**Background**

A regional education authority is equipping its technical schools for robotics courses and buys by tender. It needs a small indoor tracked robot base that carries exchangeable computer and battery units on its deck. Pupils drive it, program it, add their own equipment and change its units between lessons.

**Goals**

- Carry 0.5 kg on top of the units, with the load's centre up to 15 mm above the surface that carries it.
- Climb 40° with that load centred, and 30° with all of it over one unit.
- Cross square thresholds of 10 mm.
- Reach 0.25 m/s on a level floor and turn on the spot.
- Run for 2 hours at an average of 9 W.
- Let pupils change the computer and battery units without tools, use either position for either unit, and stack further units on top. Added units draw up to 2 A at battery voltage.
- Sense a push of 5 N along the line of travel, at the front and at the rear.
- Cut all power, drives included, with one switch.

**Constraints**

- Volume: 2,000 a year.
- Storage tray: 310 mm long, 200 mm wide and 90 mm high inside, with both units fitted.
- Mass: 1.5 kg at most, without load.
- Pupils will pick it up by whatever is on top.
- Place of use: dry classrooms at 5 to 35 °C, on hard floors and short carpet, with ordinary floor dust.
- Existing school equipment plugs in through three USB-C sockets, a two-row 48-pin header at 2.54 mm pitch and a four-pole 2.5 mm jack. The devices draw up to 10 W at 5 V in all.
- Charging is by USB-C.
- Accessories bolt to the deck with M3 screws.

The designer's answer:

**What the slope asks**

I size everything for 2.0 kg: the 1.5 kg limit plus the load. At 40° the pull is 2.0 × 9.81 × sin 40° = 12.6 N, or 6.3 N a track. A spot turn with a grip of 0.8 over a 109 mm contact length needs 0.8 × 19.6 × 0.109 / 4 = 0.43 N m. With the tracks 153 mm apart that is only 2.8 N a track, so the slope sets the drive.

For knocks I put the whole weight on one wheel with a factor of 2.5, which is about 50 N. For lifting by a unit I take three times the weight, 60 N, shared by two latches. Part of that factor is leverage: held level by one unit, with its outer feet as the pivot, the base loads the hooks with 97 / 51 = 1.9 times its weight.

**Two units in line**

The first choice is where the units go. Each is 100 × 100 × 21 mm. With one on the other over a single deck position, the top would reach about 102 mm, and the tray allows 90. I set them one behind the other, 11 mm apart, on a deck 56.7 mm high. The contact pads on top then reach 80.6 mm.

Each track runs on three wheels 54.7 mm apart. The axles stand 24.2 mm above the floor.

**Motors in opposite corners**

Each track gets a 25 mm gear motor with an encoder, rated at 0.2 N m, with 160 rpm unloaded and a peak of 0.4 N m at the 1.8 A that its driver allows. The track's cords run at a radius of 21.6 mm, so the climb needs 6.3 × 0.0216 = 0.136 N m. That leaves 0.064 N m for track and bearing drag; with drag I estimate 0.18 N m in all.

Two motors on one axle line need 2 × 61.6 = 123 mm, and there are 117 mm between the side brackets. I could widen the base, but both motors at one end would also shift the balance by about 6.5 mm. The 30° case would then tip at about 28°. So one motor drives the front right wheel and the other the rear left.

The gearbox's own bush carries the driven wheel. A 50 N knock acts 14 mm out from the start of the shaft's flat and gives 700 N mm, about 135 MPa in the 4 mm shaft. Two screws at the motor's face should not take that moment alone, so the can also lies in a saddle moulded into the tub, 45 mm further in.

**Keeping the track on**

A skid-steered track is pushed sideways in every turn. Wheel flanges outside its edges would make the wheels wider than the track. I use a central rib inside the track instead, 2.6 mm wide in a 3.2 mm groove. A straight-pull mould cannot release that groove, so each acetal wheel is two halves, pressed together on three pegs.

The track is EPDM, pressed over an aramid winding. It has 94 teeth, and each wheel has 36.

The idlers turn on steel stub axles with sintered bushes. The end axle sits in a slot and moves 1.5 mm each way, which changes the loop by 3 mm each way on 354 mm. An M3 screw sets the tension and a nut locks it.

Axles, motor and tension screw all sit on one folded bracket of 1.5 mm galvanised steel. The alternative was bosses in the tub, but then the tracks could not be fitted and tensioned on the bench. At 4,000 brackets a year I choose laser cutting and folding over a stamping die.

**Holding a unit that becomes a handle**

A snap fit that resists 60 N also needs about 60 N to pull off. I use hooks that drop through curved slots, with cams that turn over their lips. A finger lever swings 50° to work each cam. A squeezed O-ring gives the lever friction, and a small ridge under it holds it shut.

At 30 N a hook, the cam's arm is loaded 4.8 mm beyond its support. That gives 144 N mm, about 27 MPa in a zinc casting. The units' floors, which carry the hooks, are glass-filled PBT.

Every unit repeats the deck's port on its own top, so units stack. Spring pins meet gold contacts, and each port's supply stays dead until a seated unit grounds one contact.

**Feeling a wall**

Each bumper has a tongue that slides 2.5 mm on two posts, or rocks about one of them when hit off centre. Flags cut two optical beams after 0.8 mm, give or take 0.4.

The spring's rate is 70,000 × 0.6⁴ / (8 × 5.4³ × 9) = 0.80 N/mm, and it is fitted 4 mm short. The latest trip therefore comes at 5.2 × 0.80 = 4.2 N.

**Power and leads**

The worst steady current is 3.6 A for the motors, 2.25 A for the 5 V converters, 2 A for stacked units and 0.1 A for logic: 7.95 A. I buy a two-cell lithium polymer pack rated at 8 A and 2.8 Ah. Between the boards, supply and ground have two wires each, good for 9 A; the pack's own lead has three of each.

The computer's converter gives 15 W. The processor takes 3 W of it, under an aluminium spreader. A smaller converter on the drive board feeds the jack with 5 V at up to 1 A. Processor and devices take 3 + 10 = 13 W in all, so the 2.25 A, reckoned for 15 W, covers both converters.

All leads run inside. Forks under the deck hold the deck's leads, with slack to lift it 60 mm. Each circuit has its own socket type or number of ways, so a plug fits only its own kind of circuit.

**Making and assembling it**

At 2,000 sets a year moulds are justified. Deck, tub, cases and bumpers are PC-ABS with drafted walls. Slides form the side openings of the cases. Levers and cams are die-cast zinc; hubs and axles are turned from hexagon bar.

Each side is built complete on its bracket, dropped onto two pins in the tub and held by three screws from below. The drive board, switches and bumpers follow. The deck is built on the bench, plugged in and held by four screws. The units go on last. For service the deck comes off first, then a whole side lifts out.

**Check against the brief**

- Size: met, 280 × 177 × 80.6 mm in a tray of 310 × 200 × 90 mm.
- Mass: 1.1 kg by estimate; to be weighed.
- Load of 0.5 kg: allowed for in every case above; to be tested.
- 40° slope, drive: 0.136 of 0.2 N m before drag and about 0.18 with it; to be tested, on a surface with a grip of at least tan 40° = 0.84. At the 0.8 taken for the turn it would slide. What surface do your ramps have? A smoother one needs a grippier track rubber.
- 40° and 30°, tipping: I take the base at 1.1 kg with its centre at 40 mm, and the load's centre at 96 mm, so the whole lies at about 57 mm. It tips at about 43° with the load centred and 33° with it over one unit. The heavier battery unit takes a degree or so off both. To be tested.
- Driving onto a slope: missed where a steep ramp meets the floor at a sharp corner. The bumper's lower edge touches above about 15°, so steeper ramps need a curved foot. Can yours have one? If not, longer tracks and a new hull are needed.
- 10 mm threshold: the arch feet stand at 11 mm, which leaves 1 mm; the climb is to be tested.
- 0.25 m/s: this needs 110 rpm. A winding for 130 rpm, which stalls at 0.5 N m, would give only 0.24 m/s near empty, at 6 V. Drag of 0.18 − 0.136 = 0.044 N m takes another 130 × 0.044 / 0.5 = 11 rpm, so the motors must run above 121 × 7.4 / 6 = 149 rpm unloaded at 7.4 V. I choose a faster winding, for 160 rpm, which loses the same 11 rpm to drag. At 6 V it leaves 160 × 6 / 7.4 − 11 = 119 rpm, or 0.27 m/s. At 7.4 V the goal is met, with 149 rpm or 0.34 m/s; near empty it hangs on my estimate of drag, to be tested on carpet, and a shortfall asks for a still faster winding. Faster gearing would cut the rated 0.2 N m to 0.16, less than the slope asks.
- Turning on the spot: 2.8 × 0.0216 = 0.06 N m a wheel before drag; to be tested.
- 2 hours at 9 W: met on rated capacity, 7.4 × 2.8 / 9 = 2.3 h, with a new pack. Cold and ageing may leave less than the 87% it needs, so run time at 5 °C and with an aged pack is to be tested, and the pack enlarged if it falls short.
- Changing and stacking units without tools: met by the finger levers; both deck positions have the same port, so either takes either unit. The 2 A for added units brings the sum to 7.95 A of the pack's 8 A at 7.4 V. The tolerance of the drivers' limits can use up that 0.05 A, so it is to be measured and the limits lowered if need be. Near empty, at 6 V, the 5 V converters can draw 2.8 A, and stalled motors would still draw 3.6 A, so the sum would be 8.5 A. Below 7.4 V the drivers therefore limit each motor to 1.5 A, which gives 7.9 A at 6 V, to be measured. That leaves 0.4 × 1.5 / 1.8 = 0.33 N m a motor, more than the slope asks.
- 5 N push: 4.2 N by calculation; friction is to be tested. The bumpers are 161 mm wide, so the outer 8 mm of each track is not covered. A push there is missed, and the bumpers must be widened to 177 mm, on a flatter curve that clears the tracks. At full speed the base will not stop within the stroke left after the trip, and the bumper meets its stops.
- One switch: met with one battery unit. A second battery unit brings its own switch. With two the goal is missed, so each switch must also turn off the other unit, by a signal still to be worked out. The six wires of the leads between the boards are all taken, so it needs a seventh or has to share the data wires.
- Lifting by a unit: the cam is lightly stressed, at 27 MPa against a yield of about 200; the hooks and the screws that hold the cams are to be tested.
- USB-C sockets, header, USB-C charging and 10 W for devices: met. The jack fits, and has a 5 V converter of its own, within the 10 W, as the controller's 3.3 V would not run a 5 V device. Its signal levels have to be checked, and so does the draw of the devices there: one that needs more than 1 A, or 5 W, is not served. The deck has ten M3 inserts.
- Classroom use: there are no seals, so dust life in the bushes is to be tested, as is the processor's temperature at 35 °C.
- 2,000 a year: met by the processes chosen.

Two risks stay open. The gearbox bush takes the driven wheel's knocks; its maker's side-load limit must be checked against the 50 N, and if it is lower the wheel needs its own bearing. There is no brake, so with the power off only the drag of gearboxes, bearings and tracks holds the base on a slope. A base rolling off a ramp can hurt a pupil, and an empty pack lets it go just as the switch does. The instructions therefore have ramps stand on the floor with their foot kept clear, and have pupils hold the base when they switch it off there. That does not cover an empty pack, so the drag must be measured on a 40° ramp before release; if the base rolls, the motors need brakes.

The model that follows does not have the wider bumpers or the signal between two battery units yet, and that holds up its release. The hull waits for your answer on ramps.

design.py (build123d, millimetres) builds the pieces and their assembly, and ends with product, the parts list, where each made piece names the folder of its shop programs. Part 1 of 3:

FILE: design.py
"""Modular tracked robot base, with a computer module and a battery module latched on its deck."""
import functools
import math
from collections import namedtuple

from build123d import *


DRAFT, LEAST_DRAFT = 1, 0.6
SHUT_OFF_DRAFT = 4  # of a window whose steel shuts on the other half of its mould
COVE = 1  # radius in the inside corners of moulded walls
WALL = 1.8  # deck, and the tops of the modules
RIB = 1.2
BOARD_T = 1.6  # all circuit boards
SMALL_SCREW, SMALL_PILOT, SMALL_CLEAR, SMALL_BOSS = 2.2, 1.8, 2.4, 4.8  # thread-forming screw, its holes and boss
LARGE_SCREW, LARGE_PILOT, LARGE_CLEAR, LARGE_BOSS = 2.9, 2.3, 3.2, 6

# Track and wheels
TEETH, TRACK_TEETH, CLEATS = 36, 94, 82
PITCH_R = 21.6  # line of the track's cords
PITCH = 2 * math.pi * PITCH_R / TEETH
SPACING = PITCH * (TRACK_TEETH - TEETH) / 4  # from axle to axle
LAND_R, BAND_R, AXLE_Z = 20.9, 22.6, 24.2  # inside of the band, its outside, tips of the cleats
TRACK_W, TRACK_Y = 24, 76.5
TRACK_TOOTH = (2, 1, 1.7)  # root, tip, height
CLEAT = (2.4, 1.3)  # root, tip
GUIDE_W, GUIDE_R = 2.6, 18.4  # rib inside the track
WHEEL_GAP = (2.4, 1.4, 2)  # mouth, floor, depth
HALF_W = TRACK_W / 2
FLANGE_R, FLANGE_T, DISC_T = 20.8, 2.4, 2
GROOVE_W, GROOVE_R = 3.2, 18
RIM_R = 16.6  # inside of the toothed rim
RECESS_D, RECESS_DEEP = 8, 4
PEG_R, PEG_D, PEG_L, PEG_BOSS = 14, 3, 4, 5.6  # three pegs join the halves
GATE_MARK = (1.8, 0.2)  # dimples round the three pin gates
WHEEL_HUB_D, WHEEL_WEB = 12.4, 1.5
HEX_AF, HEX_DEEP = 13, 5  # drive hub and its pocket
WHEEL_TURN = (30, 5, 70)  # front, middle, rear: the middle wheel stands half a tooth on
BUSH_BORE, BUSH_D, BUSH_L, BUSH_FLANGE, BUSH_FLANGE_T = 5, 9, 5, 13, 2
END_PLAY = 0.4
PRESS = 0.1  # of a bush or peg in its moulded seat
CORD_PLY = (22.5, 0.3)  # width and thickness of the track's cords
WINDING_NOSE = (0.6, 0.6)  # width and depth of the grooves left by the mould's ridges that carry the cords

# Gear motor of the 25 mm class: two M3 threads 17 apart, boss 7, D shaft 4
MOTOR_D, GEARBOX_L, CAN_D, CAN_L = 25, 21, 24.4, 31
MOTOR_BOSS, MOTOR_BOSS_H, MOTOR_HOLES = 7, 2.5, 17
SHAFT_D, SHAFT_FLAT, SHAFT_L, FLAT_L = 4, 3.5, 12, 8
ENCODER_Z = -GEARBOX_L - CAN_L - 2 - BOARD_T  # back of the encoder's board
ENCODER_SOCKET = 10  # from the axis
MOTOR_RPM, MOTOR_RATED, MOTOR_PEAK = 160, 0.2, 0.4  # 0.36 m/s unloaded, peak at 1.8 A; 40 degrees uphill with the payload asks 0.18 N m

# Side bracket, axle and hub
BRACKET_T, BRACKET_BEND, BRACKET_CORNER, M3_CLEAR = 1.5, 1.5, 3, 3.4
BRACKET_Y = 60  # outer face
BRACKET_X = (-67.5, 70)
BRACKET_FOOT_Z, BRACKET_WEB_Z, BRACKET_TOP_Z = 13.5, (17, 36.5), 40
BRACKET_FOOT_X, BRACKET_FOOT_W = (-58, 38), 15
BRACKET_FLANGE_X, BRACKET_FLANGE_W = -30, 6.5  # the top flange stiffens the web at the motor, and leaves the end axle's nut and the clinch nuts open from above
TAB_W, TAB_TOP_Z, TENSION_SCREW_Y = 15, 31.5, 9.5  # the tab that the tension screw pulls against; from the outer face
BRACKET_HOLE_Y = 10  # from the outer face
BRACKET_SCREWS, BRACKET_PINS, BRACKET_PIN_D = (-50, -10, 30), (-38, 18), 3
PIN_HOLE, PIN_SLOT = BRACKET_PIN_D + 0.2, 1  # the first pin stands in a slot
CLINCH_HOLE = 4.2  # for an M3 self-clinching nut
AXLE_HOLE, TENSION = 5.2, 1.5
COLLAR_AF, STUD_D, STUD_L = 10, 5, 13.5
COLLAR_L = TRACK_Y - HALF_W + HEX_DEEP - BUSH_FLANGE_T - END_PLAY / 2 - BRACKET_Y
AXLE_L = TRACK_Y + HALF_W - RECESS_DEEP + END_PLAY / 2 - BRACKET_Y
JOURNAL_D = BUSH_BORE - 0.06
HUB_HEX_L = 6.5
HUB_SHOULDER = HUB_HEX_L + 2 * HALF_W - HEX_DEEP - RECESS_DEEP - WHEEL_WEB
HUB_L = HUB_SHOULDER + WHEEL_WEB + END_PLAY / 2
HUB_D, HUB_NECK, SET_SCREW_Z = BUSH_D - 0.3, (9, 1.5), 3.5
HUB_FLOOR_Z = BRACKET_Y - BRACKET_T + SHAFT_L - (TRACK_Y - HALF_W + HEX_DEEP - HUB_HEX_L)  # the shaft's end stops here, and sets the wheel in line
OUTER_SEAT_Z = HALF_W - RECESS_DEEP - WHEEL_WEB - 0.2 - BUSH_L + BUSH_FLANGE_T  # under the outer bush's flange
TIP_THREAD, TIP_TAP_L, TIP_DRILL, TIP_DRILL_L = 3, 9, 2.5, 11

# Deck
DECK_Z, DECK_Y, NOSE_X, NOSE_Y, DECK_CORNER = 56.7, 73.3, 129, 30.3, 5
ARCH_R, ARCH_FOOT_Z, LIP_T, LIP_Y = 27, 11, 1.5, 76.5
SKIRT = ((87, ARCH_FOOT_Z), (93, 27), (114, 27), (116, 30.5))  # its lower edge behind the bumper
LUG_L, LUG_TIP, LUG_T, LUG_H, LUG_GAP = 7.8, 6.2, 1.8, 6.3, 0.3
INSERTS = [(x, y) for x in (-50, 0, 50) for y in (-60.5, 60.5)] + [(x, y) for x in (-122, 122) for y in (-17.5, 17.5)]
INSERT_D, INSERT_L, INSERT_BOSS = 4, 4, 7.4  # heat-set insert and its boss
JACK_X, JACK_SIZE, JACK_H, JACK_HOLE_Y = 122.7, (6, 13), 3.8, 2.5
NOSE_BOARD_Z, NOSE_BOARD_X, NOSE_BOARD_W = 46.2, (106, 126.6), 26
NOSE_SCREWS = [(113, -9.5), (113, 9.5)]
NOSE_FORKS, PORT_FORK = [(x, -21, 46.5) for x in (40, 68, 94)], (6, 42, 45.5)  # hold the leads under the deck, clear of motors and latches

# Tub
TUB_WALL, TUB_Y, TUB_Z, TUB_RIM_Z, TUB_INSET = 2, 63, 8.5, 27.5, 1.7
TUB_RAMP = ((55, TUB_Z), (NOSE_X, 21.5))  # 11.9 high where the tracks meet a step of 10
NOTCH_W, NOTCH_H = (26, 15, 26), 8.3  # where the axles pass, and how far above and below them
CHIMNEYS = [(x, y) for x in (-82, 82) for y in (-38, 38)]
CHIMNEY_Z, CHIMNEY_D, CHIMNEY_BORE = 44, 9.4, 6.2
DRIVE_BOARD, DRIVE_BOARD_Z = (60, 64), 16.5
DRIVE_SCREWS = [(x, y) for x in (-26, 26) for y in (-28, 28)]
SADDLE_Y, SADDLE_W, SADDLE_PLAY = -13, 31, 0.1  # cradles a motor's can, and takes the moment of a blow on its wheel
WIRE_D = 1.3  # 22 AWG, thin wall
FORK_AT, FORK_W = (70, 13, 29), 7  # grips a bumper's lead

# Bumper
BUMPER_X, BUMPER_Y, BUMPER_R, BUMPER_T, BUMPER_ARC = 140, 80.4, 90, 2.5, 64
BUMPER_Z = (16, 38.5)
BUMPER_NOTCH = (46, 57, 25.3)  # half width at its top and at its foot, height
BUMPER_RIB_W, BUMPER_RIB_ARC = 3.5, 48
TONGUE_Z, TONGUE_T, TONGUE_X, TONGUE_W = 28, 2, 108, 60
BUMPER_TRAVEL, SLIDE_PLAY = 2.5, 0.4
GUIDE_POSTS = [(116, -22), (116, 22)]
SPRING_D, SPRING_WIRE, SPRING_L, SPRING_FREE, SPRING_COILS = 6, 0.6, 16, 20, 9  # 3.2 N fitted, 5.2 N pressed
FLAG_T, FLAG_H, FLAG_ROOT, FLAG_TRIP = 1.8, 6.5, 2.5, 0.8  # a flag behind each post cuts a beam after 0.8 +-0.4 of the stroke, and runs on freely
SWITCH_SIZE, SWITCH_TOWERS, SWITCH_SLOT, SWITCH_EAR, SWITCH_PITCH = (6, 26, 10), 14, 5, 2.5, 20  # slotted optical switch
SWITCH_X, SWITCH_Z = 101.5, 25
SWITCH_SCREWS = [(SWITCH_X, y + k * SWITCH_PITCH / 2) for _, y in GUIDE_POSTS for k in (1, -1)]

# Stacking port, about the middle of its top face; +x points away from the robot's middle
PORT_X, SEAT_GAP, SEAT_DEEP, SEAT_FLOOR = 55.5, 0.3, 3.4, 1.5
POCKET, POCKET_XY = 6, 39
TRIANGLE, TRIANGLE_XY = 6.5, 48
KEY, KEY_X = (5, 10), -45.3
PAD, PAD_X, PAD_H = (15, 17), -34.8, 2.6
WINDOW, WINDOW_X, WINDOW_Y = (5.4, 5.2), -37.7, 3.7
CONTACT_PITCH, CONTACT_Z = 2, 1.7
PORT_BOARD_Z, PORT_BOARD_X, PORT_BOARD_Y = -4.2, (-44, -25), (-9, 19)
PORT_SCREWS = [(-31, -4.7), (-31, 4.7)]
PIVOT = (0.8, 45)
SLOT_R, SLOT_ARC = (10.3, 15.5), (180, 235)
FOOT_PLAY, FOOT_LEAD = 0.2, 0.6  # the feet's lead-in catches further than the hooks can stand off

# Latch
LEVER_R, LEVER_W, LEVER_T, LEVER_GAP, LEVER_SLOPE = 4.8, 4, 3.2, 0.3, 35
MODULE_LEVER_L, DECK_LEVER_L, LEVER_SWING = 49.2, 53.2, 50
LEVER_TAPER, NAIL_ROOM = 0.5, (7, 2)  # how far its top falls toward the tip; the flare of a module's seat behind the tip
# Detent: a shut lever lies over a pip on its ledge. To pass it the tip rises 0.5 against the friction ring, which takes 3.5 N or more.
PIP_AT, PIP_L, PIP_H, PIP_TOP, PIP_FLANKS = (38, 2.7), 3, 0.7, 0.2, (50, 35)  # from the pivot; flanks for opening and shutting
STEP_ANGLE = LEVER_SWING + 1  # the wall of the seat that an open lever lies along
CAST_DRAFT = 1.5
POST_D, DOG_ARC, DOG_H = 5, 100, 1.2  # two dogs on the post's end drive the cam
RING_CORD, RING_GROOVE, RING_ROOM = 1.5, 8.3, 1.2  # friction ring, its groove, and the height that it is squeezed to
CAM_Z, CAM_ROOM = -SEAT_DEEP - SEAT_FLOOR, 7.2
CAM_R, CAM_REACH, CAM_T, CAM_ANGLE, CAM_RAMP = 3.3, 12.6, 2.4, 208, (1.2, 0.7)
STOP_REACH, STOP_BRACE = (5, 12), (27, 38.5)  # wall that stops the open cam, and the boss that its rib runs to
HOOK_T, HOOK_LIP, HOOK_Z = 2, 1.6, CAM_Z - CAM_T - SEAT_GAP

# Modules, about the middle of the top face
MODULE, MODULE_H, SIDE_WALL, CASE_DRAFT = 100, 21, 1.6, 0.75
END_BEVEL = 1  # along the top of the outer end
FLOOR_T, FLOOR_GAP, CURB_H = 1.8, 0.2, 2
GATE_ROOM = (8, 0.5, 2.4)  # width, depth and height of the relief in a case's end wall for the stub of its floor's gate
MODULE_SCREWS = [(x, y) for x in (-33, 28) for y in (-39, 39)]
MAIN_BOARD_Z, MAIN_BOARD_X, MAIN_BOARD_Y = -14.5, (-43, 47), (-48.2, 45)  # its top face and edges
STANDOFF_H = MODULE_H + MAIN_BOARD_Z - BOARD_T
USB_X, USB_FACE, USB_RISE = (-17, -1, 15), -49.4, 3.4
USB_SHELL, USB_MOUTH, USB_L = (8.94, 3.26), (8.34, 2.56), 7.35  # USB Type-C receptacle
USB_LEG_X, USB_LEGS, USB_SLOT_W = 4.32, ((2.6, 1.4), (6.78, 1.7)), 0.6  # the shell's legs: how far behind the mouth, and their slots' lengths
USB_SURROUND, USB_GROOVE, USB_SUNK = (13.2, 7.4), (1, 0.7), 0.3  # sunk so that a plug's body, 12.35 x 6.5, goes home
LAMP_Z, LAMP_H = -12.1, 3
SIDE_LAMP_X, SIDE_LAMP_W, FRONT_LAMP_Y, FRONT_LAMP_W = 29, 6.5, -38.3, 3.8
HEADER_PITCH, HEADER_PIN, HEADER_WAYS, HEADER_X = 2.54, 0.64, 24, 40.2  # pin header, 0.1 inch; x of its rear row of tails
SHROUD, SHROUD_WALL, SHROUD_L, SHROUD_LEAD = (64.6, 9), 1.3, 4, 0.5
VENTS_X, VENT, VENT_Z = (-26, -22, -18, -14, 10, 14, 18, 22), (2, 6), -10.5
SOM, SOM_X, SOM_H = 40, 10, 3.2  # system-on-module
COAX_AT = (SOM_X + SOM / 2 - 2, SOM / 2 - 6)  # its antenna plug
THERMAL_PAD = (28, 1)  # side and thickness; it is squeezed to 0.8
SPREADER, SPREADER_T, SPREADER_FIN, SPREADER_NOTCH = (50, 60), 1, 7, (10.5, 10)  # the notch leaves the antenna plug open
STANDOFF_D, STANDOFF_L, STANDOFF_HOLE = 4.35, 4, 3  # solder-in M2 standoffs carry the spreader on the board
SPREADER_Z = MAIN_BOARD_Z + STANDOFF_L
SPREADER_SCREWS = [(SOM_X, -25), (SOM_X, 25)]
ANTENNA, ANTENNA_X = (8, 32, 0.2), 42
CELL, CELL_X, TAPE_T, GUARD_L = (60, 50, 7.5), 17, 1, 3  # pouch cell 755060, its tape and protection board
PACK_BAY_X, PACK_BAY_W, CHARGER_END_X = -17, 53, 34
POWER_X, POWER_Y, POWER_TRAVEL = 15, -45, 2  # slide switch
POWER_PINS, POWER_LEGS = (-2, 0, 2), (-4.1, 4.1)

# Wire sockets. Each circuit has a series or a number of ways of its own, so that no plug fits a wrong socket.
Series = namedtuple("Series", "pitch front back height tails plug_h plug_in plug_out")
PH = Series(2, 4.4, 1.6, 5.5, 2.4, 3.6, 4.6, 2.4)  # JST PH
LOCK_WIDE, LOCK_FINE = Series(2, 4.2, 2.8, 2, 1, 1.2, 5, 2.4), Series(1.5, 3.3, 2.3, 2, 0.8, 1.2, 4.2, 2)  # Molex Pico-Lock
MOTOR_WAYS, NOSE_WAYS, BUMPER_WAYS, BUS_WAYS, PACK_WAYS = (PH, 6), (PH, 4), (PH, 3), (LOCK_WIDE, 6), (LOCK_FINE, 8)
GRIP = 0.04  # of a plug in its socket, and of a pin in its bar
# Each is its kind, x and y on the board, and the turn of a mouth that faces -y.
DRIVE_SOCKETS = {
    "right motor": (MOTOR_WAYS, 24.8, 4, 90), "left motor": (MOTOR_WAYS, -24.8, -4, -90),
    "front port": (BUS_WAYS, 10, 27, 180), "rear port": (BUS_WAYS, -10, -27, 0),
    "front bumper": (BUMPER_WAYS, 24.8, 18.6, 90), "rear bumper": (BUMPER_WAYS, -24.8, -18.6, -90),
}
UPRIGHT_SOCKET, UPRIGHT_OFFSET = (NOSE_WAYS, 17, -21, 90), 1.75  # on the drive board; its mouth faces up, so far from its lands' middle
PORT_SOCKET = (BUS_WAYS, -34.5, 14.2, 180)  # under the board
NOSE_SOCKET = (NOSE_WAYS, 111.2, 0, -90)  # under the board
BUS_SOCKET = (BUS_WAYS, -33, -17, 0)
PACK_SOCKET = (PACK_WAYS, -27, 22, 0)  # under the board, in reach when the module's floor is off

UP = (Align.CENTER, Align.CENTER, Align.MIN)
DOWN = (Align.CENTER, Align.CENTER, Align.MAX)
ENDS = (Rot(0, 0, 0), Rot(0, 0, 180))  # front and rear, or right and left


def lean(height, angle=DRAFT):
    """How far a drafted wall moves over a height."""
    return abs(height) * math.tan(math.radians(angle))


def polar(r, angle):
    return r * math.cos(math.radians(angle)), r * math.sin(math.radians(angle))


def top(z):
    return Plane.XY.offset(z)


def under(z):
    """A sketch plane at height z that looks down."""
    return Plane((0, 0, z), x_dir=(1, 0, 0), z_dir=(0, 0, -1))


def boss(places, d, root, tip, mode=Mode.ADD, draft=DRAFT):
    """Round drafted posts or cored holes, d across at the tip."""
    wide = d / 2 + lean(tip - root, draft)
    with Locations(*[(x, y, min(root, tip)) for x, y in places]):
        Cone(*((wide, d / 2) if tip > root else (d / 2, wide)), abs(tip - root), align=UP, mode=mode)


def bore(places, d, z0, z1):
    """Straight holes between two heights."""
    with Locations(*[(x, y, min(z0, z1)) for x, y in places]):
        Cylinder(d / 2, abs(z1 - z0), align=UP, mode=Mode.SUBTRACT)


def lead_in(places, d, mouth, floor):
    boss(places, d - 0.2, mouth, mouth + math.copysign(0.4, floor - mouth), Mode.SUBTRACT, 45)


def seat_hole(places, d, mouth, floor):
    """Straight holes that take a peg, bush or shaft."""
    bore(places, d, mouth, floor)
    lead_in(places, d, mouth, floor)


def pilot(places, d, mouth, floor):
    """Cored holes for thread-forming screws, d across at the mouth."""
    boss(places, d - 2 * lean(floor - mouth, LEAST_DRAFT), mouth, floor, Mode.SUBTRACT, LEAST_DRAFT)
    lead_in(places, d, mouth, floor)


def both_sides(points):
    """An outline from its half at +x."""
    return [*points, *[(-x, y) for x, y in reversed(points)]]


def sector(radii, arc, flare=0.0):
    """Part of a ring about the origin; its two outer corners stand further out by flare."""
    (r0, r1), (a0, a1) = radii, arc
    with BuildSketch() as ring:
        with BuildLine():
            Line(polar(r0, a0), polar(r1 + flare, a0))
            ThreePointArc(polar(r1 + flare, a0), polar(r1, (a0 + a1) / 2), polar(r1 + flare, a1))
            Line(polar(r1 + flare, a1), polar(r0, a1))
            ThreePointArc(polar(r0, a1), polar(r0, (a0 + a1) / 2), polar(r0, a0))
        make_face()
    return ring.sketch


# ---------------------------------------------------------------- stacking port and latch

def lever_head(r, length, outer):
    """Outline of a left lever or its seat about the pivot: a round head that blends into an arm."""
    inner = LEVER_R - LEVER_W - (r - LEVER_R)
    x, y = polar(r, LEVER_SLOPE - 90)
    knee = x + (inner - y) / lean(1, LEVER_SLOPE)
    with BuildSketch() as outline:
        with BuildLine():
            Polyline((x, y), (knee, inner), (length, inner), *outer)
            ThreePointArc(outer[-1], polar(r, 225), (x, y))
        make_face()
        fillet(outline.vertices().sort_by_distance((knee, inner))[0], 8 - r)
    return outline.sketch


def lever_seat(more=0.0):
    """What is sunk for the two levers of a port, grown by more. On the deck the seat runs on as a ledge, out to the skirt."""
    r, far, wide = LEVER_R + LEVER_GAP + more, 70, 35
    start = polar(r, 90 + STEP_ANGLE)
    end = (start[0] + (wide - start[1]) / lean(1, STEP_ANGLE), wide)
    with BuildSketch() as seat:
        with Locations(PIVOT):
            add(lever_head(r, far, [(far, wide), end, start]))
        mirror(about=Plane.XZ)
    return seat.sketch


def cam_stops():
    """The walls that the open cams lie against, each braced by a rib to a screw boss."""
    near, far = STOP_REACH
    frame = Pos(PIVOT) * Rot(0, 0, CAM_ANGLE + LEVER_SWING)
    start = (frame * Pos(far - 2, CAM_R + RIB / 2)).position
    brace = Vector(STOP_BRACE) - start
    with BuildSketch() as stops:
        with Locations(frame * Pos(near, CAM_R - lean(CAM_Z, LEAST_DRAFT))):
            Rectangle(far - near, RIB + 0.2, align=Align.MIN)
        with Locations(start + brace / 2):
            Rectangle(brace.length, RIB, rotation=math.degrees(math.atan2(brace.Y, brace.X)))
        mirror(about=Plane.XZ)
    return stops.sketch


def nail_rooms(more=0.0):
    """The flare of a module's two seats behind the levers' tips, grown by more."""
    (run, deep), end, wall = NAIL_ROOM, MODULE / 2 + 0.5, PIVOT[1] + LEVER_R - LEVER_W - LEVER_GAP - more
    with BuildSketch() as pair:
        Polygon((end - run, wall + 0.1), (end, wall - deep), (end, wall + 1), (end - run, wall + 1), align=None)
        mirror(about=Plane.XZ)
    return pair.sketch


def pip(longer=0.0, room=(0.0, 0.0), higher=0.0):
    """The detent's pip on a left ledge, about the pivot; grown by room on its two flanks, it is the pocket under the lever."""
    (x, y), (steep, gentle), root = PIP_AT, PIP_FLANKS, 0.1
    height, inner, outer = PIP_H + higher, y - room[0] + lean(higher, 90 - steep), y + PIP_TOP + room[1] - lean(higher, 90 - gentle)
    with BuildPart() as ridge:
        with BuildSketch(Plane.YZ.offset(x)):
            with Locations((0, -SEAT_DEEP)):
                Polygon((inner - lean(height + root, 90 - steep), -root), (outer + lean(height + root, 90 - gentle), -root), (outer, height), (inner, height), align=None)
        extrude(amount=(PIP_L + longer) / 2, both=True)
    return ridge.part


def corner_triangles(more=0.0):
    """The two triangles at a port's inner corners, grown by more."""
    corner, leg = TRIANGLE_XY + more, TRIANGLE + more * (2 + math.sqrt(2))
    with BuildSketch() as pair:
        Polygon((-corner, corner), (-corner, corner - leg), (leg - corner, corner), align=None)
        fillet(pair.vertices(), max(0.6 + more, 0.2))
        mirror(about=Plane.XZ)
    return pair.sketch


def hook_sectors(radii, arc):
    with BuildSketch() as pair:
        with Locations(PIVOT):
            add(sector(radii, arc))
        mirror(about=Plane.XZ)
    return pair.sketch


def pivots():
    return [(PIVOT[0], side * PIVOT[1]) for side in (1, -1)]


def contact_pad():
    """The raised pad round a port's contacts."""
    with BuildPart() as pad:
        with BuildSketch(top(-WALL / 2)):
            with Locations((PAD_X, 0)):
                RectangleRounded(*PAD, 1.5)
        extrude(amount=PAD_H + WALL / 2, taper=3 * DRAFT)
        fillet(pad.edges().group_by(Axis.Z)[-1], 0.5)
    return pad.part


def seat_backing(deeper):
    """The backing of a port's lever seats, carried deeper so that a cove can be cut where it meets the walls."""
    with BuildPart() as backing:
        with BuildSketch(under(-WALL / 2)):
            add(lever_seat(WALL))
        extrude(amount=deeper - CAM_Z - WALL / 2, taper=DRAFT)
    return backing.part


@functools.cache
def port_bosses():
    """What a port adds to a top wall: backing for the seats and pockets, cam stops, the contact pad and its bosses."""
    with BuildPart() as port:
        with BuildSketch(under(-WALL / 2)):
            add(lever_seat(WALL))
            add(corner_triangles(RIB + 0.2))
            with Locations((POCKET_XY, POCKET_XY + 1), (POCKET_XY, -POCKET_XY - 1)):
                Rectangle(POCKET + 3, POCKET + 5)
        extrude(amount=-CAM_Z - WALL / 2, taper=DRAFT)
        with BuildSketch(under(-WALL / 2)):
            add(cam_stops())
        extrude(amount=CAM_T - CAM_Z - WALL / 2, taper=LEAST_DRAFT)
        add(contact_pad())
        boss(PORT_SCREWS, SMALL_BOSS - 0.4, -WALL / 2, PORT_BOARD_Z)
    return port.part


@functools.cache
def port_hollows():
    """What a port takes out of it: lever seats round their pips, pivot holes, hook slots, pockets, key opening and contact windows."""
    left_pip = Pos(PIVOT) * pip()
    pips = [left_pip, mirrored(left_pip)]
    with BuildPart() as port:
        with BuildSketch(under(0)):
            add(lever_seat())
            add(corner_triangles())
            with Locations((POCKET_XY, POCKET_XY), (POCKET_XY, -POCKET_XY)):
                RectangleRounded(POCKET, POCKET, 0.5)
        extrude(amount=SEAT_DEEP, taper=DRAFT)
        add(pips, mode=Mode.SUBTRACT)
        with BuildSketch(under(0)):
            add(hook_sectors(SLOT_R, SLOT_ARC))
            with Locations((KEY_X, 0)):
                RectangleRounded(*KEY, 0.5)
        extrude(amount=WALL + 0.2)
        with Locations(*[(x, y, CAM_Z - 0.2) for x, y in pivots()]):
            Cylinder(POST_D / 2 + 0.1, WALL + 1, align=UP)
        with BuildSketch(under(PAD_H)):
            with Locations((WINDOW_X, WINDOW_Y), (WINDOW_X, -WINDOW_Y)):
                RectangleRounded(*WINDOW, 0.6)
        extrude(amount=PAD_H + WALL + 0.2, taper=DRAFT)
        with BuildSketch(top(-WALL - 0.2)):  # cores out the pad
            with Locations((PORT_SCREWS[0][0], 0)):
                Rectangle(4, 4.4)
        extrude(amount=PAD_H + 0.4, taper=DRAFT)
        with Locations(*[(x, y, PORT_BOARD_Z) for x, y in PORT_SCREWS]):
            Cylinder(SMALL_PILOT / 2, 5.6, align=UP)
            Cone(SMALL_PILOT / 2 + 0.3, SMALL_PILOT / 2, 0.3, align=UP)
    return port.part


def dogs(play=0.0):
    """The two dogs of a post, to each side of a cam that points along +x, grown by play."""
    half = DOG_ARC / 2 + math.degrees(2 * play / POST_D)
    with BuildSketch() as pair:
        for middle in (90, 270):
            add(sector((SMALL_PILOT / 4, POST_D / 2 + play), (middle - half, middle + half)))
    return pair.sketch


def lever(length):
    """A left lever about its pivot; z = 0 is the port's top face."""
    pocket = pip(2, (0.05, 0.4), 0.1)
    with BuildPart() as part:
        with BuildSketch(top(-LEVER_T)):
            add(lever_head(LEVER_R, length, [(length, LEVER_R), (0, LEVER_R)]))
            inner = LEVER_R - LEVER_W
            Polygon((length - 9, inner), (length, inner), (length, inner + 2), align=None, mode=Mode.SUBTRACT)  # room for a fingernail
        extrude(amount=LEVER_T, taper=CAST_DRAFT)
        split(bisect_by=Plane((-LEVER_R, 0, -0.01), z_dir=(LEVER_TAPER, 0, MODULE_LEVER_L + LEVER_R)), keep=Keep.BOTTOM)
        fillet(part.faces().sort_by(Axis.Z)[-1].edges(), 0.6)
        add(pocket, mode=Mode.SUBTRACT)
        groove = RING_ROOM - SEAT_DEEP
        bore([(0, 0)], RING_GROOVE, -LEVER_T, groove)
        with Locations((0, 0, groove)):
            Cylinder(POST_D / 2, groove - CAM_Z, align=DOWN)
        with BuildSketch(top(CAM_Z).rotated((0, 0, CAM_ANGLE))):
            add(dogs())
        extrude(amount=-DOG_H)
        boss([(0, 0)], SMALL_PILOT - 0.1, CAM_Z - DOG_H, -0.8, Mode.SUBTRACT, CAST_DRAFT)
    return part.part


def mirrored(shape):
    with BuildPart() as part:
        add(shape)
        mirror(about=Plane.XZ, mode=Mode.REPLACE)
    return part.part


def make_left_module_lever():
    return lever(MODULE_LEVER_L)


def make_right_module_lever():
    return mirrored(lever(MODULE_LEVER_L))


def make_left_deck_lever():
    return lever(DECK_LEVER_L)


def make_right_deck_lever():
    return mirrored(lever(DECK_LEVER_L))


def make_latch_cam():
    """Its arm points along +x; z = 0 bears under the lever's seat."""
    run, rise = CAM_RAMP
    with BuildPart() as cam:
        with BuildSketch(Plane.YZ):  # a ramp on each side rides onto the hook
            Polygon(*both_sides([(CAM_R - run, -CAM_T), (CAM_R, rise - CAM_T), (CAM_R, 0)]), align=None)
        extrude(amount=CAM_REACH)
        Cylinder(CAM_REACH, CAM_T, align=DOWN, mode=Mode.INTERSECT)
        Cylinder(CAM_R, CAM_T, align=DOWN)
        with BuildSketch():
            add(dogs(0.05))
        extrude(amount=-DOG_H - 0.1, mode=Mode.SUBTRACT)
        bore([(0, 0)], SMALL_CLEAR, 0, -CAM_T)
    return cam.part


# ---------------------------------------------------------------- hull

def hull_outline(half_width, inset):
    """The hull's octagon, with its noses and corners drawn in by inset."""
    nose, diagonal = NOSE_X - inset, NOSE_X + NOSE_Y - inset * math.sqrt(2)
    with BuildSketch() as outline:
        Polygon(*both_sides([(diagonal - half_width, -half_width), (nose, nose - diagonal), (nose, diagonal - nose), (diagonal - half_width, half_width)]), align=None)
        fillet(outline.vertices(), DECK_CORNER - inset)
    return outline.sketch


@functools.cache
def deck_body(wall=0.0):
    """The deck as a solid block, or with a wall the room inside it."""
    inset = wall - lean(DECK_Z - ARCH_FOOT_Z)
    with BuildPart() as body:
        with BuildSketch(top(ARCH_FOOT_Z)):
            add(hull_outline(DECK_Y - inset, inset))
        extrude(amount=DECK_Z - wall - ARCH_FOOT_Z, taper=DRAFT)
        if not wall:
            fillet(body.edges().group_by(Axis.Z)[-1], 0.5)
    return body.part


@functools.cache
def well_walls():
    """The inner walls of the wheel wells, which stand on the tub's rim."""
    root = DECK_Z - WALL / 2
    with BuildPart() as walls:
        with BuildSketch(under(root)):
            with Locations((0, TUB_Y - TUB_WALL / 2), (0, TUB_WALL / 2 - TUB_Y)):
                Rectangle(2 * NOSE_X, WALL + 0.1)
        extrude(amount=root - TUB_RIM_Z, taper=LEAST_DRAFT)
        with BuildSketch(Plane.XZ):
            add(axle_notches(1))
        extrude(amount=LIP_Y, both=True, mode=Mode.SUBTRACT)
    return walls.part


def deck_room(ceiling):
    """The room in the deck under a ceiling, coved along the skirt and all round the wells' walls."""
    with BuildPart() as room:
        add(deck_body(WALL))
        split(bisect_by=top(ceiling), keep=Keep.BOTTOM)
        add(well_walls(), mode=Mode.SUBTRACT)
        wall_ends = [e for e in room.edges() if abs(e.bounding_box().min.Z - TUB_RIM_Z) < 0.01 and e.bounding_box().max.Z > ceiling - 0.01]
        fillet(room.edges().group_by(Axis.Z)[-1] + wall_ends, COVE)
    return room.part


def arch(r):
    """Side view of a track arch; its legs spread a little toward the floor."""
    x, z = polar(r, 2 * DRAFT)
    foot = SPACING + x + lean(AXLE_Z + z, 2 * DRAFT)
    with BuildSketch() as outline:
        with BuildLine():
            Polyline((0, AXLE_Z + r), (0, 0), (foot, 0), (SPACING + x, AXLE_Z + z))
            RadiusArc((SPACING + x, AXLE_Z + z), (SPACING, AXLE_Z + r), -r)
            Line((SPACING, AXLE_Z + r), (0, AXLE_Z + r))
        make_face()
        mirror(about=Plane.YZ)
    return outline.sketch


def below_skirt():
    """Side view of all that lies under the skirt's lower edge and in the arches."""
    with BuildSketch() as outline:
        Polygon(*both_sides([(200, -50), (200, SKIRT[-1][1]), *reversed(SKIRT)]), align=None)
        add(arch(ARCH_R))
    return outline.sketch


def axle_notches(way):
    """Side view of the notches that the axles pass through: way is 1 in the deck's walls and -1 in the tub's."""
    z0, z1 = TUB_RIM_Z - way, AXLE_Z + way * NOTCH_H
    with BuildSketch() as notches:
        for x, width in zip((-SPACING, 0, SPACING), NOTCH_W):
            with Locations((x, (z0 + z1) / 2)):
                Trapezoid(width + 1, abs(z1 - z0), 87, rotation=0 if way > 0 else 180)
        fillet(notches.vertices().group_by(Axis.Y)[-1 if way > 0 else 0], 3)
    return notches.sketch


def corner_lugs():
    """Four angles that guide the modules' inner corners; they taper to lead them in."""
    with BuildPart() as lugs:
        for z, inset, leg in ((DECK_Z, 0, LUG_L), (DECK_Z + LUG_H, lean(LUG_H, 3 * DRAFT), LUG_TIP)):
            with BuildSketch(top(z)):
                with Locations((PORT_X - MODULE / 2 - LUG_GAP - LUG_T + inset, MODULE / 2 + LUG_GAP + LUG_T - inset)):
                    thick = LUG_T - 2 * inset
                    Polygon((0, 0), (0, -leg), (thick, -leg), (thick, -thick), (leg, -thick), (leg, 0), align=None)
                fillet(vertices().group_by(Axis.X)[0].sort_by(Axis.Y)[-1], 1.2 - inset)
        loft(ruled=True)
        mirror(about=Plane.XZ)
        mirror(about=Plane.YZ)
    return lugs.part


def fork(at, wires, root):
    """A plate that stands on or hangs from height root, with a slot that grips a lead's wires, one above the other."""
    x, y, z = at
    way, half = math.copysign(1, z - root), wires * (WIRE_D + 0.05) / 2
    tip = z + way * (half + 1.5)
    with BuildPart() as plate:
        with BuildSketch(Plane((x, y, tip), x_dir=(1, 0, 0), z_dir=(0, 0, -way))):
            Rectangle(RIB - 0.1, FORK_W)
        extrude(amount=abs(tip - root), taper=-LEAST_DRAFT)
        with BuildSketch(Plane.YZ.offset(x)):  # its mouth leads the wires in
            mouth, throat, floor = WIRE_D / 2 + 0.8, WIRE_D / 2, z - way * (half + 0.1)
            corners = both_sides([(throat - lean(2 * half + 1, LEAST_DRAFT), floor), (throat, tip - way * 0.8), (mouth, tip + way * 0.2)])
            with Locations((y, 0)):
                Polygon(*corners[::int(way)], align=None)
        extrude(amount=RIB, both=True, mode=Mode.SUBTRACT)
    return plate.part


def make_deck():
    ceiling = DECK_Z - WALL / 2
    ports = [end * Pos(PORT_X, 0, DECK_Z) for end in ENDS]
    pad, backing, hollows, lugs = contact_pad(), port_bosses(), port_hollows(), corner_lugs()
    forks = [fork(at, NOSE_WAYS[1], ceiling) for at in NOSE_FORKS] + [end * fork(PORT_FORK, BUS_WAYS[1], ceiling) for end in ENDS]
    deep_backing = seat_backing(2 * COVE)
    with BuildPart() as fittings:
        with Locations(*ports):
            add(deep_backing)
        add(deck_room(DECK_Z + CAM_Z), mode=Mode.SUBTRACT)
        add(well_walls())
        with Locations(*ports):
            add(backing)
        with BuildSketch(under(ceiling)):  # ribs across the deck
            with Locations((0, 0), (-CHIMNEYS[0][0], 0), (CHIMNEYS[0][0], 0)):
                Rectangle(RIB, 2 * CHIMNEYS[-1][1])
            Rectangle(RIB, 2 * TUB_Y - TUB_WALL)
        extrude(amount=6, taper=DRAFT)
        boss(INSERTS, INSERT_BOSS, ceiling, DECK_Z - INSERT_L - 1.5 - RIB)
        boss(CHIMNEYS, LARGE_BOSS, ceiling, CHIMNEY_Z)
        boss(NOSE_SCREWS, SMALL_BOSS, ceiling, NOSE_BOARD_Z)
        add(forks)
    with BuildPart() as lips:
        with BuildSketch(Plane.XZ):
            add(arch(ARCH_R + LIP_T))
        extrude(amount=LIP_Y + 2, both=True)
        with BuildSketch(Plane.YZ):
            Polygon(*both_sides([(LIP_Y + lean(40, LEAST_DRAFT), ARCH_FOOT_Z), (LIP_Y - lean(5, LEAST_DRAFT), ARCH_FOOT_Z + 45)]), align=None)
        extrude(amount=NOSE_X, both=True, mode=Mode.INTERSECT)
    with BuildPart() as deck:
        add(deck_body())
        add(lips.part)
        with BuildSketch(Plane.XZ):
            add(below_skirt())
        extrude(amount=LIP_Y + 3, both=True, mode=Mode.SUBTRACT)
        add(deck_room(DECK_Z - WALL), mode=Mode.SUBTRACT)
        add(fittings.part & deck_body(WALL / 3))
        with Locations(*ports):
            add(pad)
            add(hollows, mode=Mode.SUBTRACT)
        add(lugs)
        with BuildSketch(top(DECK_Z)):
            with Locations((JACK_X, 0)):
                RectangleRounded(JACK_SIZE[0] + 0.3, JACK_SIZE[1] + 0.3, 0.6)
        extrude(amount=-WALL - 0.2, mode=Mode.SUBTRACT)
        bore(INSERTS, INSERT_D, DECK_Z, DECK_Z - INSERT_L - 1.5)
        pilot(CHIMNEYS, LARGE_PILOT, CHIMNEY_Z, DECK_Z - WALL)
        pilot(NOSE_SCREWS, SMALL_PILOT, NOSE_BOARD_Z, DECK_Z - WALL + 0.4)
    return deck.part


def ramp_z(x):
    """Height of the tub's underside."""
    (x0, z0), (x1, z1) = TUB_RAMP
    return z0 + max(abs(x) - x0, 0) * (z1 - z0) / (x1 - x0)


@functools.cache
def tub_body(wall=0.0):
    """The tub as a solid block, or with a wall the room inside it."""
    with BuildPart() as body:
        with BuildSketch(under(TUB_RIM_Z)):
            add(hull_outline(TUB_Y - wall, TUB_INSET + wall))
        extrude(amount=TUB_RIM_Z, taper=DRAFT)
        with BuildSketch(Plane.XZ):
            Polygon(*both_sides([*[(x, z + wall) for x, z in TUB_RAMP], (NOSE_X, DECK_Z)]), align=None)
            fillet(vertices().group_by(Axis.Y)[0], 20 - wall)
        extrude(amount=DECK_Y, both=True, mode=Mode.INTERSECT)
        fillet([e for e in body.edges() if e.bounding_box().max.Z < TUB_RAMP[1][1] + wall + 1], COVE if wall else 2.5)
    return body.part


def make_tub():
    floor = TUB_Z + TUB_WALL / 2
    opposite = lambda places: [(s * x, s * y) for x, y in places for s in (1, -1)]
    foot_y = BRACKET_HOLE_Y - BRACKET_Y
    foot_screws, foot_pins = opposite([(x, foot_y) for x in BRACKET_SCREWS]), opposite([(x, foot_y) for x in BRACKET_PINS])
    posts = opposite(GUIDE_POSTS)
    switch_posts = opposite(SWITCH_SCREWS)
    spring_x, spring_z = TONGUE_X - SPRING_L, TONGUE_Z + TONGUE_T / 2
    lead_fork = fork(FORK_AT, BUMPER_WAYS[1], floor)
    with BuildPart() as saddle:
        with BuildSketch(top(floor)):
            with Locations((SPACING, SADDLE_Y)):
                Rectangle(SADDLE_W, RIB + 0.5)
        extrude(amount=AXLE_Z - 1 - floor, taper=LEAST_DRAFT)
        with BuildSketch(Plane.XZ.offset(-SADDLE_Y)):
            with Locations((SPACING, AXLE_Z)):
                Circle(CAN_D / 2 + SADDLE_PLAY)
        extrude(amount=RIB, both=True, mode=Mode.SUBTRACT)
    with BuildPart() as nose:  # what carries one bumper
        with BuildSketch(top(floor)):  # rails under the tongue, which also tie each post to the nose
            with Locations(*GUIDE_POSTS):
                Rectangle(RIB + 0.4, LARGE_BOSS + 7)
            with Locations(*[(TONGUE_X + 2, y) for _, y in GUIDE_POSTS]):
                Rectangle(NOSE_X - TUB_INSET - TUB_WALL / 2 - TONGUE_X - 2, RIB + 0.4, align=(Align.MIN, Align.CENTER))
        extrude(amount=TONGUE_Z - floor, taper=LEAST_DRAFT)
        with BuildSketch(top(floor)):  # spring cup
            with Locations((spring_x - RIB - 0.4, 0)):
                Rectangle(RIB + 6.4, SPRING_D + 2 * RIB + 1.2, align=(Align.MIN, Align.CENTER))
            with Locations((spring_x + 0.2, 0)):
                Rectangle(6, SPRING_D, align=(Align.MIN, Align.CENTER), mode=Mode.SUBTRACT)
        extrude(amount=spring_z + SPRING_D / 2 + 0.5 - floor, taper=LEAST_DRAFT)
        with BuildSketch(top(floor)):
            with Locations((spring_x - 0.5, 0)):
                Rectangle(6, RIB + 0.3, align=(Align.MIN, Align.CENTER))
        extrude(amount=spring_z - SPRING_D / 2 - floor, taper=LEAST_DRAFT)
        add(lead_fork)
    with BuildPart() as fittings:
        with Locations(*ENDS):
            add([nose.part, saddle.part])
        with BuildSketch(top(floor)):  # rails under the brackets, and ribs across the floor
            with Locations(*opposite([(sum(BRACKET_FOOT_X) / 2, foot_y)])):
                Rectangle(BRACKET_FOOT_X[1] - BRACKET_FOOT_X[0], RIB + 0.2)
            with Locations(*opposite([(BRACKET_SCREWS[1], 0), (BRACKET_SCREWS[2], 0)])):
                Rectangle(RIB + 0.2, 2 * TUB_Y)
        extrude(amount=BRACKET_FOOT_Z - floor, taper=DRAFT)
        boss(foot_screws, CHIMNEY_D, floor, BRACKET_FOOT_Z)
        boss(foot_pins, BRACKET_PIN_D - 0.1, floor, BRACKET_FOOT_Z + BRACKET_T + 0.3, draft=LEAST_DRAFT)
        boss(foot_pins, BRACKET_PIN_D - 0.9, BRACKET_FOOT_Z + BRACKET_T + 0.3, BRACKET_FOOT_Z + BRACKET_T + 1, draft=29)
        boss(DRIVE_SCREWS, SMALL_BOSS, floor, DRIVE_BOARD_Z)
        boss(switch_posts, LARGE_BOSS, floor, SWITCH_Z)
        boss(posts, LARGE_BOSS, floor, TONGUE_Z + TONGUE_T + SLIDE_PLAY, draft=LEAST_DRAFT)
        boss(CHIMNEYS, CHIMNEY_D, floor, CHIMNEY_Z + 1)
        with BuildSketch(Plane.XZ):
            Polygon(*both_sides([*[(x, z + TUB_WALL / 2) for x, z in TUB_RAMP], (NOSE_X, DECK_Z)]), align=None)
        extrude(amount=TUB_Y - TUB_WALL / 2, both=True, mode=Mode.INTERSECT)
    with BuildPart() as tub:
        add(tub_body())
        add(tub_body(TUB_WALL), mode=Mode.SUBTRACT)
        with BuildSketch(Plane.XZ):
            add(axle_notches(-1))
        extrude(amount=DECK_Y, both=True, mode=Mode.SUBTRACT)
        add(fittings.part)
        boss(CHIMNEYS, CHIMNEY_BORE, TUB_Z, CHIMNEY_Z - TUB_WALL, Mode.SUBTRACT)
        boss(CHIMNEYS, LARGE_BOSS + 0.15, CHIMNEY_Z + 1, CHIMNEY_Z, Mode.SUBTRACT, 20)  # seats that centre the deck's bosses
        bore(CHIMNEYS, LARGE_CLEAR, TUB_Z, CHIMNEY_Z)
        boss(foot_screws, CHIMNEY_BORE, TUB_Z, BRACKET_FOOT_Z - TUB_WALL, Mode.SUBTRACT)
        bore(foot_screws, M3_CLEAR, TUB_Z, BRACKET_FOOT_Z)
        pilot(DRIVE_SCREWS, SMALL_PILOT, DRIVE_BOARD_Z, TUB_Z + TUB_WALL)
        pilot(switch_posts, LARGE_PILOT, SWITCH_Z, ramp_z(SWITCH_X) + TUB_WALL)
        pilot(posts, LARGE_PILOT, TONGUE_Z + TONGUE_T + SLIDE_PLAY, ramp_z(GUIDE_POSTS[0][0]) + TUB_WALL - 0.3)
    return tub.part


def make_bumper():
    """Its tongue slides on two posts, or rocks about one of them; its two flags cut the switches' beams."""
    centre, mid = BUMPER_X - BUMPER_R, TONGUE_Z
    low, high = BUMPER_Z
    inner = BUMPER_R - BUMPER_T
    with BuildPart() as band:
        with BuildSketch(Plane.XZ):  # thickest at the parting line
            up, down = lean(high - mid), lean(mid - low)
            Polygon((inner + down, low), (BUMPER_R - down, low), (BUMPER_R, mid), (BUMPER_R - up, high), (inner + up, high), (inner, mid), align=None)
            fillet(vertices().group_by(Axis.Y)[-1], 0.7)
        revolve(axis=Axis.Z)
        with BuildSketch(Plane.YZ.rotated((0, 0, BUMPER_ARC))):  # trims one end
            with BuildLine():
                FilletPolyline((-6, high + 0.1), (-lean(high - mid, 2), high + 0.1), (0, mid), radius=3)
                FilletPolyline((0, mid), (-lean(mid - low, 2), low - 0.1), (-6, low - 0.1), radius=1)
                Polyline((-6, low - 0.1), (-6, low - 2), (8, low - 2), (8, high + 2), (-6, high + 2), (-6, high + 0.1))
            make_face()
        trim = extrude(amount=BUMPER_R + 2, mode=Mode.SUBTRACT)
        mirror(trim, about=Plane.XZ, mode=Mode.SUBTRACT)
        add(band.solids().sort_by(Axis.X)[-1], mode=Mode.REPLACE)
        with BuildSketch(Plane.YZ):  # breaks the outer edge of each end
            Polygon(*both_sides([(BUMPER_Y - lean(mid), 0), (BUMPER_Y, mid), (BUMPER_Y - lean(mid), 2 * mid)]), align=None)
        extrude(amount=BUMPER_R + 2, mode=Mode.INTERSECT)
        with BuildSketch(Plane.YZ):
            narrow, wide, height = BUMPER_NOTCH
            Polygon(*both_sides([(wide + 8, low - 2), (wide + 8, low - 0.1), (wide, low - 0.1), (narrow, height)]), align=None)
            fillet([v for v in vertices() if abs(v.X) < wide + 1], 7)
        extrude(amount=BUMPER_R + 2, mode=Mode.SUBTRACT)
    with BuildPart() as coves:  # above and below, where tongue and rib meet the band
        with BuildSketch(Plane.XZ.rotated((0, 0, -BUMPER_RIB_ARC))):
            run = 2 * COVE
            foot, lower, upper, head = [(inner + lean(z - mid), z) for z in (mid - run, mid, mid + TONGUE_T, mid + TONGUE_T + run)]  # on the band's inner face
            Polygon((inner - run, lower[1]), lower, foot, (inner + 1, foot[1]), (inner + 1, head[1]), head, upper, (inner - run, upper[1]), align=None)
            fillet([vertices().sort_by_distance(corner)[0] for corner in (lower, upper)], COVE)
        revolve(axis=Axis.Z, revolution_arc=2 * BUMPER_RIB_ARC)
    with BuildPart() as bumper:
        with Locations((centre, 0)):
            add(band.part)
            add(coves.part)
        with BuildSketch(top(TONGUE_Z)):
            with Locations((centre, 0)):
                Circle(inner + 1)
            with Locations((TONGUE_X, 0)):
                Rectangle(BUMPER_R, TONGUE_W, align=(Align.MIN, Align.CENTER), mode=Mode.INTERSECT)
            with Locations((centre, 0)):
                add(sector((inner - BUMPER_RIB_W, inner + 0.9), (-BUMPER_RIB_ARC, BUMPER_RIB_ARC)))
            fillet([v for v in vertices() if abs(abs(v.Y) - TONGUE_W / 2) < 0.01 and v.X < centre + inner - 7], 3)
            with Locations((TONGUE_X, 0)):  # peg for the spring
                SlotOverall(9, 4.1)
            with Locations(*[(x + BUMPER_TRAVEL / 2, y) for x, y in GUIDE_POSTS]):
                SlotOverall(LARGE_BOSS + 0.05 + BUMPER_TRAVEL, LARGE_BOSS + SLIDE_PLAY, mode=Mode.SUBTRACT)
        extrude(amount=TONGUE_T)
        with BuildSketch(top(TONGUE_Z)):
            with Locations(*[(SWITCH_X + FLAG_TRIP, y) for _, y in GUIDE_POSTS]):
                Rectangle(TONGUE_X + FLAG_ROOT - SWITCH_X - FLAG_TRIP, FLAG_T, align=(Align.MIN, Align.CENTER))
        extrude(amount=FLAG_H, taper=LEAST_DRAFT)
    return bumper.part


def make_bumper_spring():
    with BuildPart() as spring:
        Cylinder(SPRING_D / 2, SPRING_L, align=UP)
        bore([(0, 0)], SPRING_D - 2 * SPRING_WIRE, 0, SPRING_L)
    return spring.part


# ---------------------------------------------------------------- running gear

def along_track(s):
    """The place on the pitch line that lies s after the top of the rear wheel; its +y points outward."""
    run, turn = 2 * SPACING, math.pi * PITCH_R
    half, s = divmod(s, run + turn)
    angle = math.degrees(max(s - run, 0) / PITCH_R)
    return Rot(0, 0, 180 * half) * Pos(min(s, run) - SPACING, 0) * Rot(0, 0, -angle) * Pos(0, PITCH_R)


def tooth(root, tip, height, foot):
    """A tooth across a line at y = foot, with a stub that reaches behind it."""
    back = -math.copysign(0.4, height)
    with BuildSketch() as outline:
        corners = both_sides([(root / 2, foot + back), (root / 2, foot + back / 4), (tip / 2, foot + height)])
        Polygon(*(corners if height > 0 else corners[::-1]), align=None)
    return outline.sketch


def make_track_cord():
    """The winding of cords on the pitch line, with rubber over both its edges; drawn as one ply."""
    width, thick = CORD_PLY
    with BuildPart() as ply:
        with BuildSketch(top(-width / 2)):
            SlotCenterToCenter(2 * SPACING, 2 * PITCH_R + thick)
            SlotCenterToCenter(2 * SPACING, 2 * PITCH_R - thick, mode=Mode.SUBTRACT)
        extrude(amount=width)
    return ply.part

def make_track():
    length, row = TRACK_TEETH * PITCH, HALF_W - FLANGE_T - 0.2
    with BuildPart() as track:
        with BuildSketch():
            SlotCenterToCenter(2 * SPACING, 2 * BAND_R)
            with Locations(*[along_track(k * length / CLEATS) for k in range(CLEATS)]):
                add(tooth(*CLEAT, AXLE_Z - BAND_R, BAND_R - PITCH_R))
            SlotCenterToCenter(2 * SPACING, 2 * LAND_R, mode=Mode.SUBTRACT)
        extrude(amount=HALF_W, both=True)
        with BuildSketch(top(-row)):
            with Locations(*[along_track(k * PITCH) for k in range(TRACK_TEETH)]):
                add(tooth(*TRACK_TOOTH[:2], -TRACK_TOOTH[2], LAND_R - PITCH_R))
        extrude(amount=2 * row)
        with BuildSketch(top(-GUIDE_W / 2)):
            SlotCenterToCenter(2 * SPACING, 2 * PITCH_R + 0.4)
            SlotCenterToCenter(2 * SPACING, 2 * GUIDE_R, mode=Mode.SUBTRACT)
        extrude(amount=GUIDE_W)
        with BuildSketch(top(GUIDE_W / 2 + 0.5)):  # a winding nose in each land holds the cords on the pitch line
            with Locations(*[along_track((k + 0.5) * PITCH) * Pos(0, LAND_R - PITCH_R) for k in range(TRACK_TEETH)]):
                Rectangle(WINDING_NOSE[0], 2 * WINDING_NOSE[1])
        noses = extrude(amount=HALF_W, mode=Mode.SUBTRACT)
        mirror(noses, about=Plane.XY, mode=Mode.SUBTRACT)
        add(make_track_cord(), mode=Mode.SUBTRACT)
    return track.part


def pegs():
    return [polar(PEG_R, 120 * k) for k in range(3)]


@functools.cache
def wheel_shell():
    """What both halves of a wheel share: z = 0 is where they meet, and the flange lies at +z."""
    low, high = GROOVE_W / 2, HALF_W - FLANGE_T
    with BuildPart() as gap:
        with BuildSketch(top(low)):
            add(tooth(*WHEEL_GAP[:2], -WHEEL_GAP[2], LAND_R))
        extrude(amount=high - low, taper=LEAST_DRAFT)
    with BuildPart() as shell:
        with BuildSketch(Plane.XZ):
            Polygon((RIM_R, 0), (GROOVE_R, 0), (GROOVE_R, low), (LAND_R - lean(high - low, LEAST_DRAFT), low), (LAND_R, high), (FLANGE_R, high), (FLANGE_R, HALF_W),
                    (0, HALF_W), (0, HALF_W - DISC_T), (RIM_R - lean(HALF_W - DISC_T), HALF_W - DISC_T), align=None)
            fillet(vertices().sort_by_distance((FLANGE_R, HALF_W))[0], 0.6)
            fillet(vertices().sort_by_distance((RIM_R, HALF_W - DISC_T))[0], COVE)
        revolve(axis=Axis.Z)
        with PolarLocations(0, TEETH):
            add(gap.part, mode=Mode.SUBTRACT)
        with BuildSketch(under(HALF_W - 1)):
            with PolarLocations((WHEEL_HUB_D / 2 + RIM_R) / 2, 3):
                Rectangle(RIM_R - WHEEL_HUB_D / 2 + 1.4, RIB + 0.2)
        extrude(amount=HALF_W - 5, taper=DRAFT)
    return shell.part


def make_outer_wheel():
    web = HALF_W - RECESS_DEEP - WHEEL_WEB
    with BuildPart() as wheel:
        add(wheel_shell())
        boss([(0, 0)], WHEEL_HUB_D, HALF_W - 1, OUTER_SEAT_Z)
        boss(pegs(), PEG_D + 0.3, HALF_W - 1, 0, draft=LEAST_DRAFT)
        with Locations(*pegs()):
            Cylinder((PEG_D + PRESS) / 2, PEG_L, align=DOWN)
        chamfer(wheel.edges().group_by(Axis.Z)[0], 0.4)
        boss([(0, 0)], RECESS_D - 0.15, HALF_W, HALF_W - RECESS_DEEP, Mode.SUBTRACT)
        seat_hole([(0, 0)], BUSH_D - PRESS, OUTER_SEAT_Z, web)
        bore([(0, 0)], BUSH_BORE + 0.3, 0, HALF_W)
        bore(pegs(), GATE_MARK[0], HALF_W - GATE_MARK[1], HALF_W)
    return wheel.part


def make_inner_wheel():
    floor, seat_end = HALF_W - HEX_DEEP, HALF_W - HEX_DEEP - 4
    sleeve_end = BUSH_FLANGE_T + 0.3 - OUTER_SEAT_Z  # traps the outer bush; the axle's collar traps the inner one
    with BuildPart() as wheel:
        add(wheel_shell())
        with BuildSketch(under(HALF_W - 1)):
            RegularPolygon(HEX_AF / 2 + WALL + 0.1, 6, major_radius=False)
        extrude(amount=HEX_DEEP + WALL - 1, taper=DRAFT)
        boss([(0, 0)], WHEEL_HUB_D, floor, sleeve_end)
        boss(pegs(), PEG_BOSS, HALF_W - 1, 0)
        with BuildSketch(under(HALF_W)):
            RegularPolygon(HEX_AF / 2 + 0.1, 6, major_radius=False)
        extrude(amount=HEX_DEEP, taper=LEAST_DRAFT, mode=Mode.SUBTRACT)
        seat_hole([(0, 0)], BUSH_D - PRESS, floor, seat_end)
        boss([(0, 0)], BUSH_D + 0.1, sleeve_end, seat_end, Mode.SUBTRACT)
        with BuildSketch():  # each round peg flattens against the six sides of its socket
            with PolarLocations(PEG_R, 3):
                RegularPolygon(PEG_D / 2, 6, major_radius=False)
        extrude(amount=PEG_L + 0.3, mode=Mode.SUBTRACT)
        lead_in(pegs(), PEG_D, 0, PEG_L)
        boss(pegs(), PEG_D - 0.4, PEG_L, HALF_W - DISC_T, Mode.SUBTRACT)
    return wheel.part


def drilled_tip(z):
    """The tapped hole for a wheel screw, in a shaft's end at height z."""
    bore([(0, 0)], TIP_THREAD, z, z - TIP_TAP_L)
    bore([(0, 0)], TIP_DRILL, z, z - TIP_DRILL_L)
    with Locations((0, 0, z - TIP_DRILL_L)):
        Cone(0, TIP_DRILL / 2, 0.3 * TIP_DRILL, align=DOWN, mode=Mode.SUBTRACT)


def make_idler_axle():
    """z = 0 bears on the bracket; the stud stays plain where the bracket locates it, and is tapped across for the tension screw."""
    with BuildPart() as axle:
        with BuildSketch():
            RegularPolygon(COLLAR_AF / 2, 6, major_radius=False)
        extrude(amount=COLLAR_L)
        with BuildSketch(Plane.XZ):
            stud, journal = STUD_D / 2, JOURNAL_D / 2
            Polygon((0, -STUD_L), (stud - 0.6, -STUD_L), (stud, 0.6 - STUD_L), (stud, 0), (journal, 0), (journal, AXLE_L - 0.3), (journal - 0.3, AXLE_L), (0, AXLE_L), align=None)
        revolve(axis=Axis.Z)
        drilled_tip(AXLE_L)
        with Locations(Location((0, 0, -TENSION_SCREW_Y), (0, 90, 0))):
            Cylinder(TIP_THREAD / 2, 2 * STUD_D, mode=Mode.SUBTRACT)
    return axle.part


def make_drive_hub():
    """z = 0 is the hexagon's face toward the motor, and the neck passes between the motor's screws; the set screw stands at +y."""
    with BuildPart() as hub:
        with BuildSketch():
            RegularPolygon(HEX_AF / 2, 6, major_radius=False)
        extrude(amount=HUB_HEX_L)
        for across, length, edge in ((HUB_D, HUB_SHOULDER, 0.5), (BUSH_BORE, HUB_L, 0.3)):  # spigot, and the nose that the washer is drawn against
            Cylinder(across / 2, length, align=UP)
            chamfer(hub.edges().group_by(Axis.Z)[-1], edge)
        Cylinder(HUB_NECK[0] / 2, HUB_NECK[1], align=DOWN)
        chamfer(hub.edges().group_by(Axis.Z)[0], 0.3)
        seat_hole([(0, 0)], SHAFT_D, -HUB_NECK[1], HUB_FLOOR_Z)
        drilled_tip(HUB_L)
        with Locations(Location((0, 0, SET_SCREW_Z), (-90, 0, 0))):
            Cylinder(TIP_THREAD / 2, HEX_AF, align=UP, mode=Mode.SUBTRACT)
    return hub.part


def folded_edge(width):
    """Section of a bracket's flange: its outer corner lies at the origin, the flange runs along +x, and a stub of the web along +y."""
    outer = BRACKET_BEND + BRACKET_T
    with BuildSketch() as section:
        Polygon((0, 0), (width, 0), (width, BRACKET_T), (BRACKET_T, BRACKET_T), (BRACKET_T, outer + 1), (0, outer + 1), align=None)
        fillet(vertices().sort_by_distance((0, 0))[0], outer)
        fillet(vertices().sort_by_distance((BRACKET_T, BRACKET_T))[0], BRACKET_BEND)
    return section.sketch
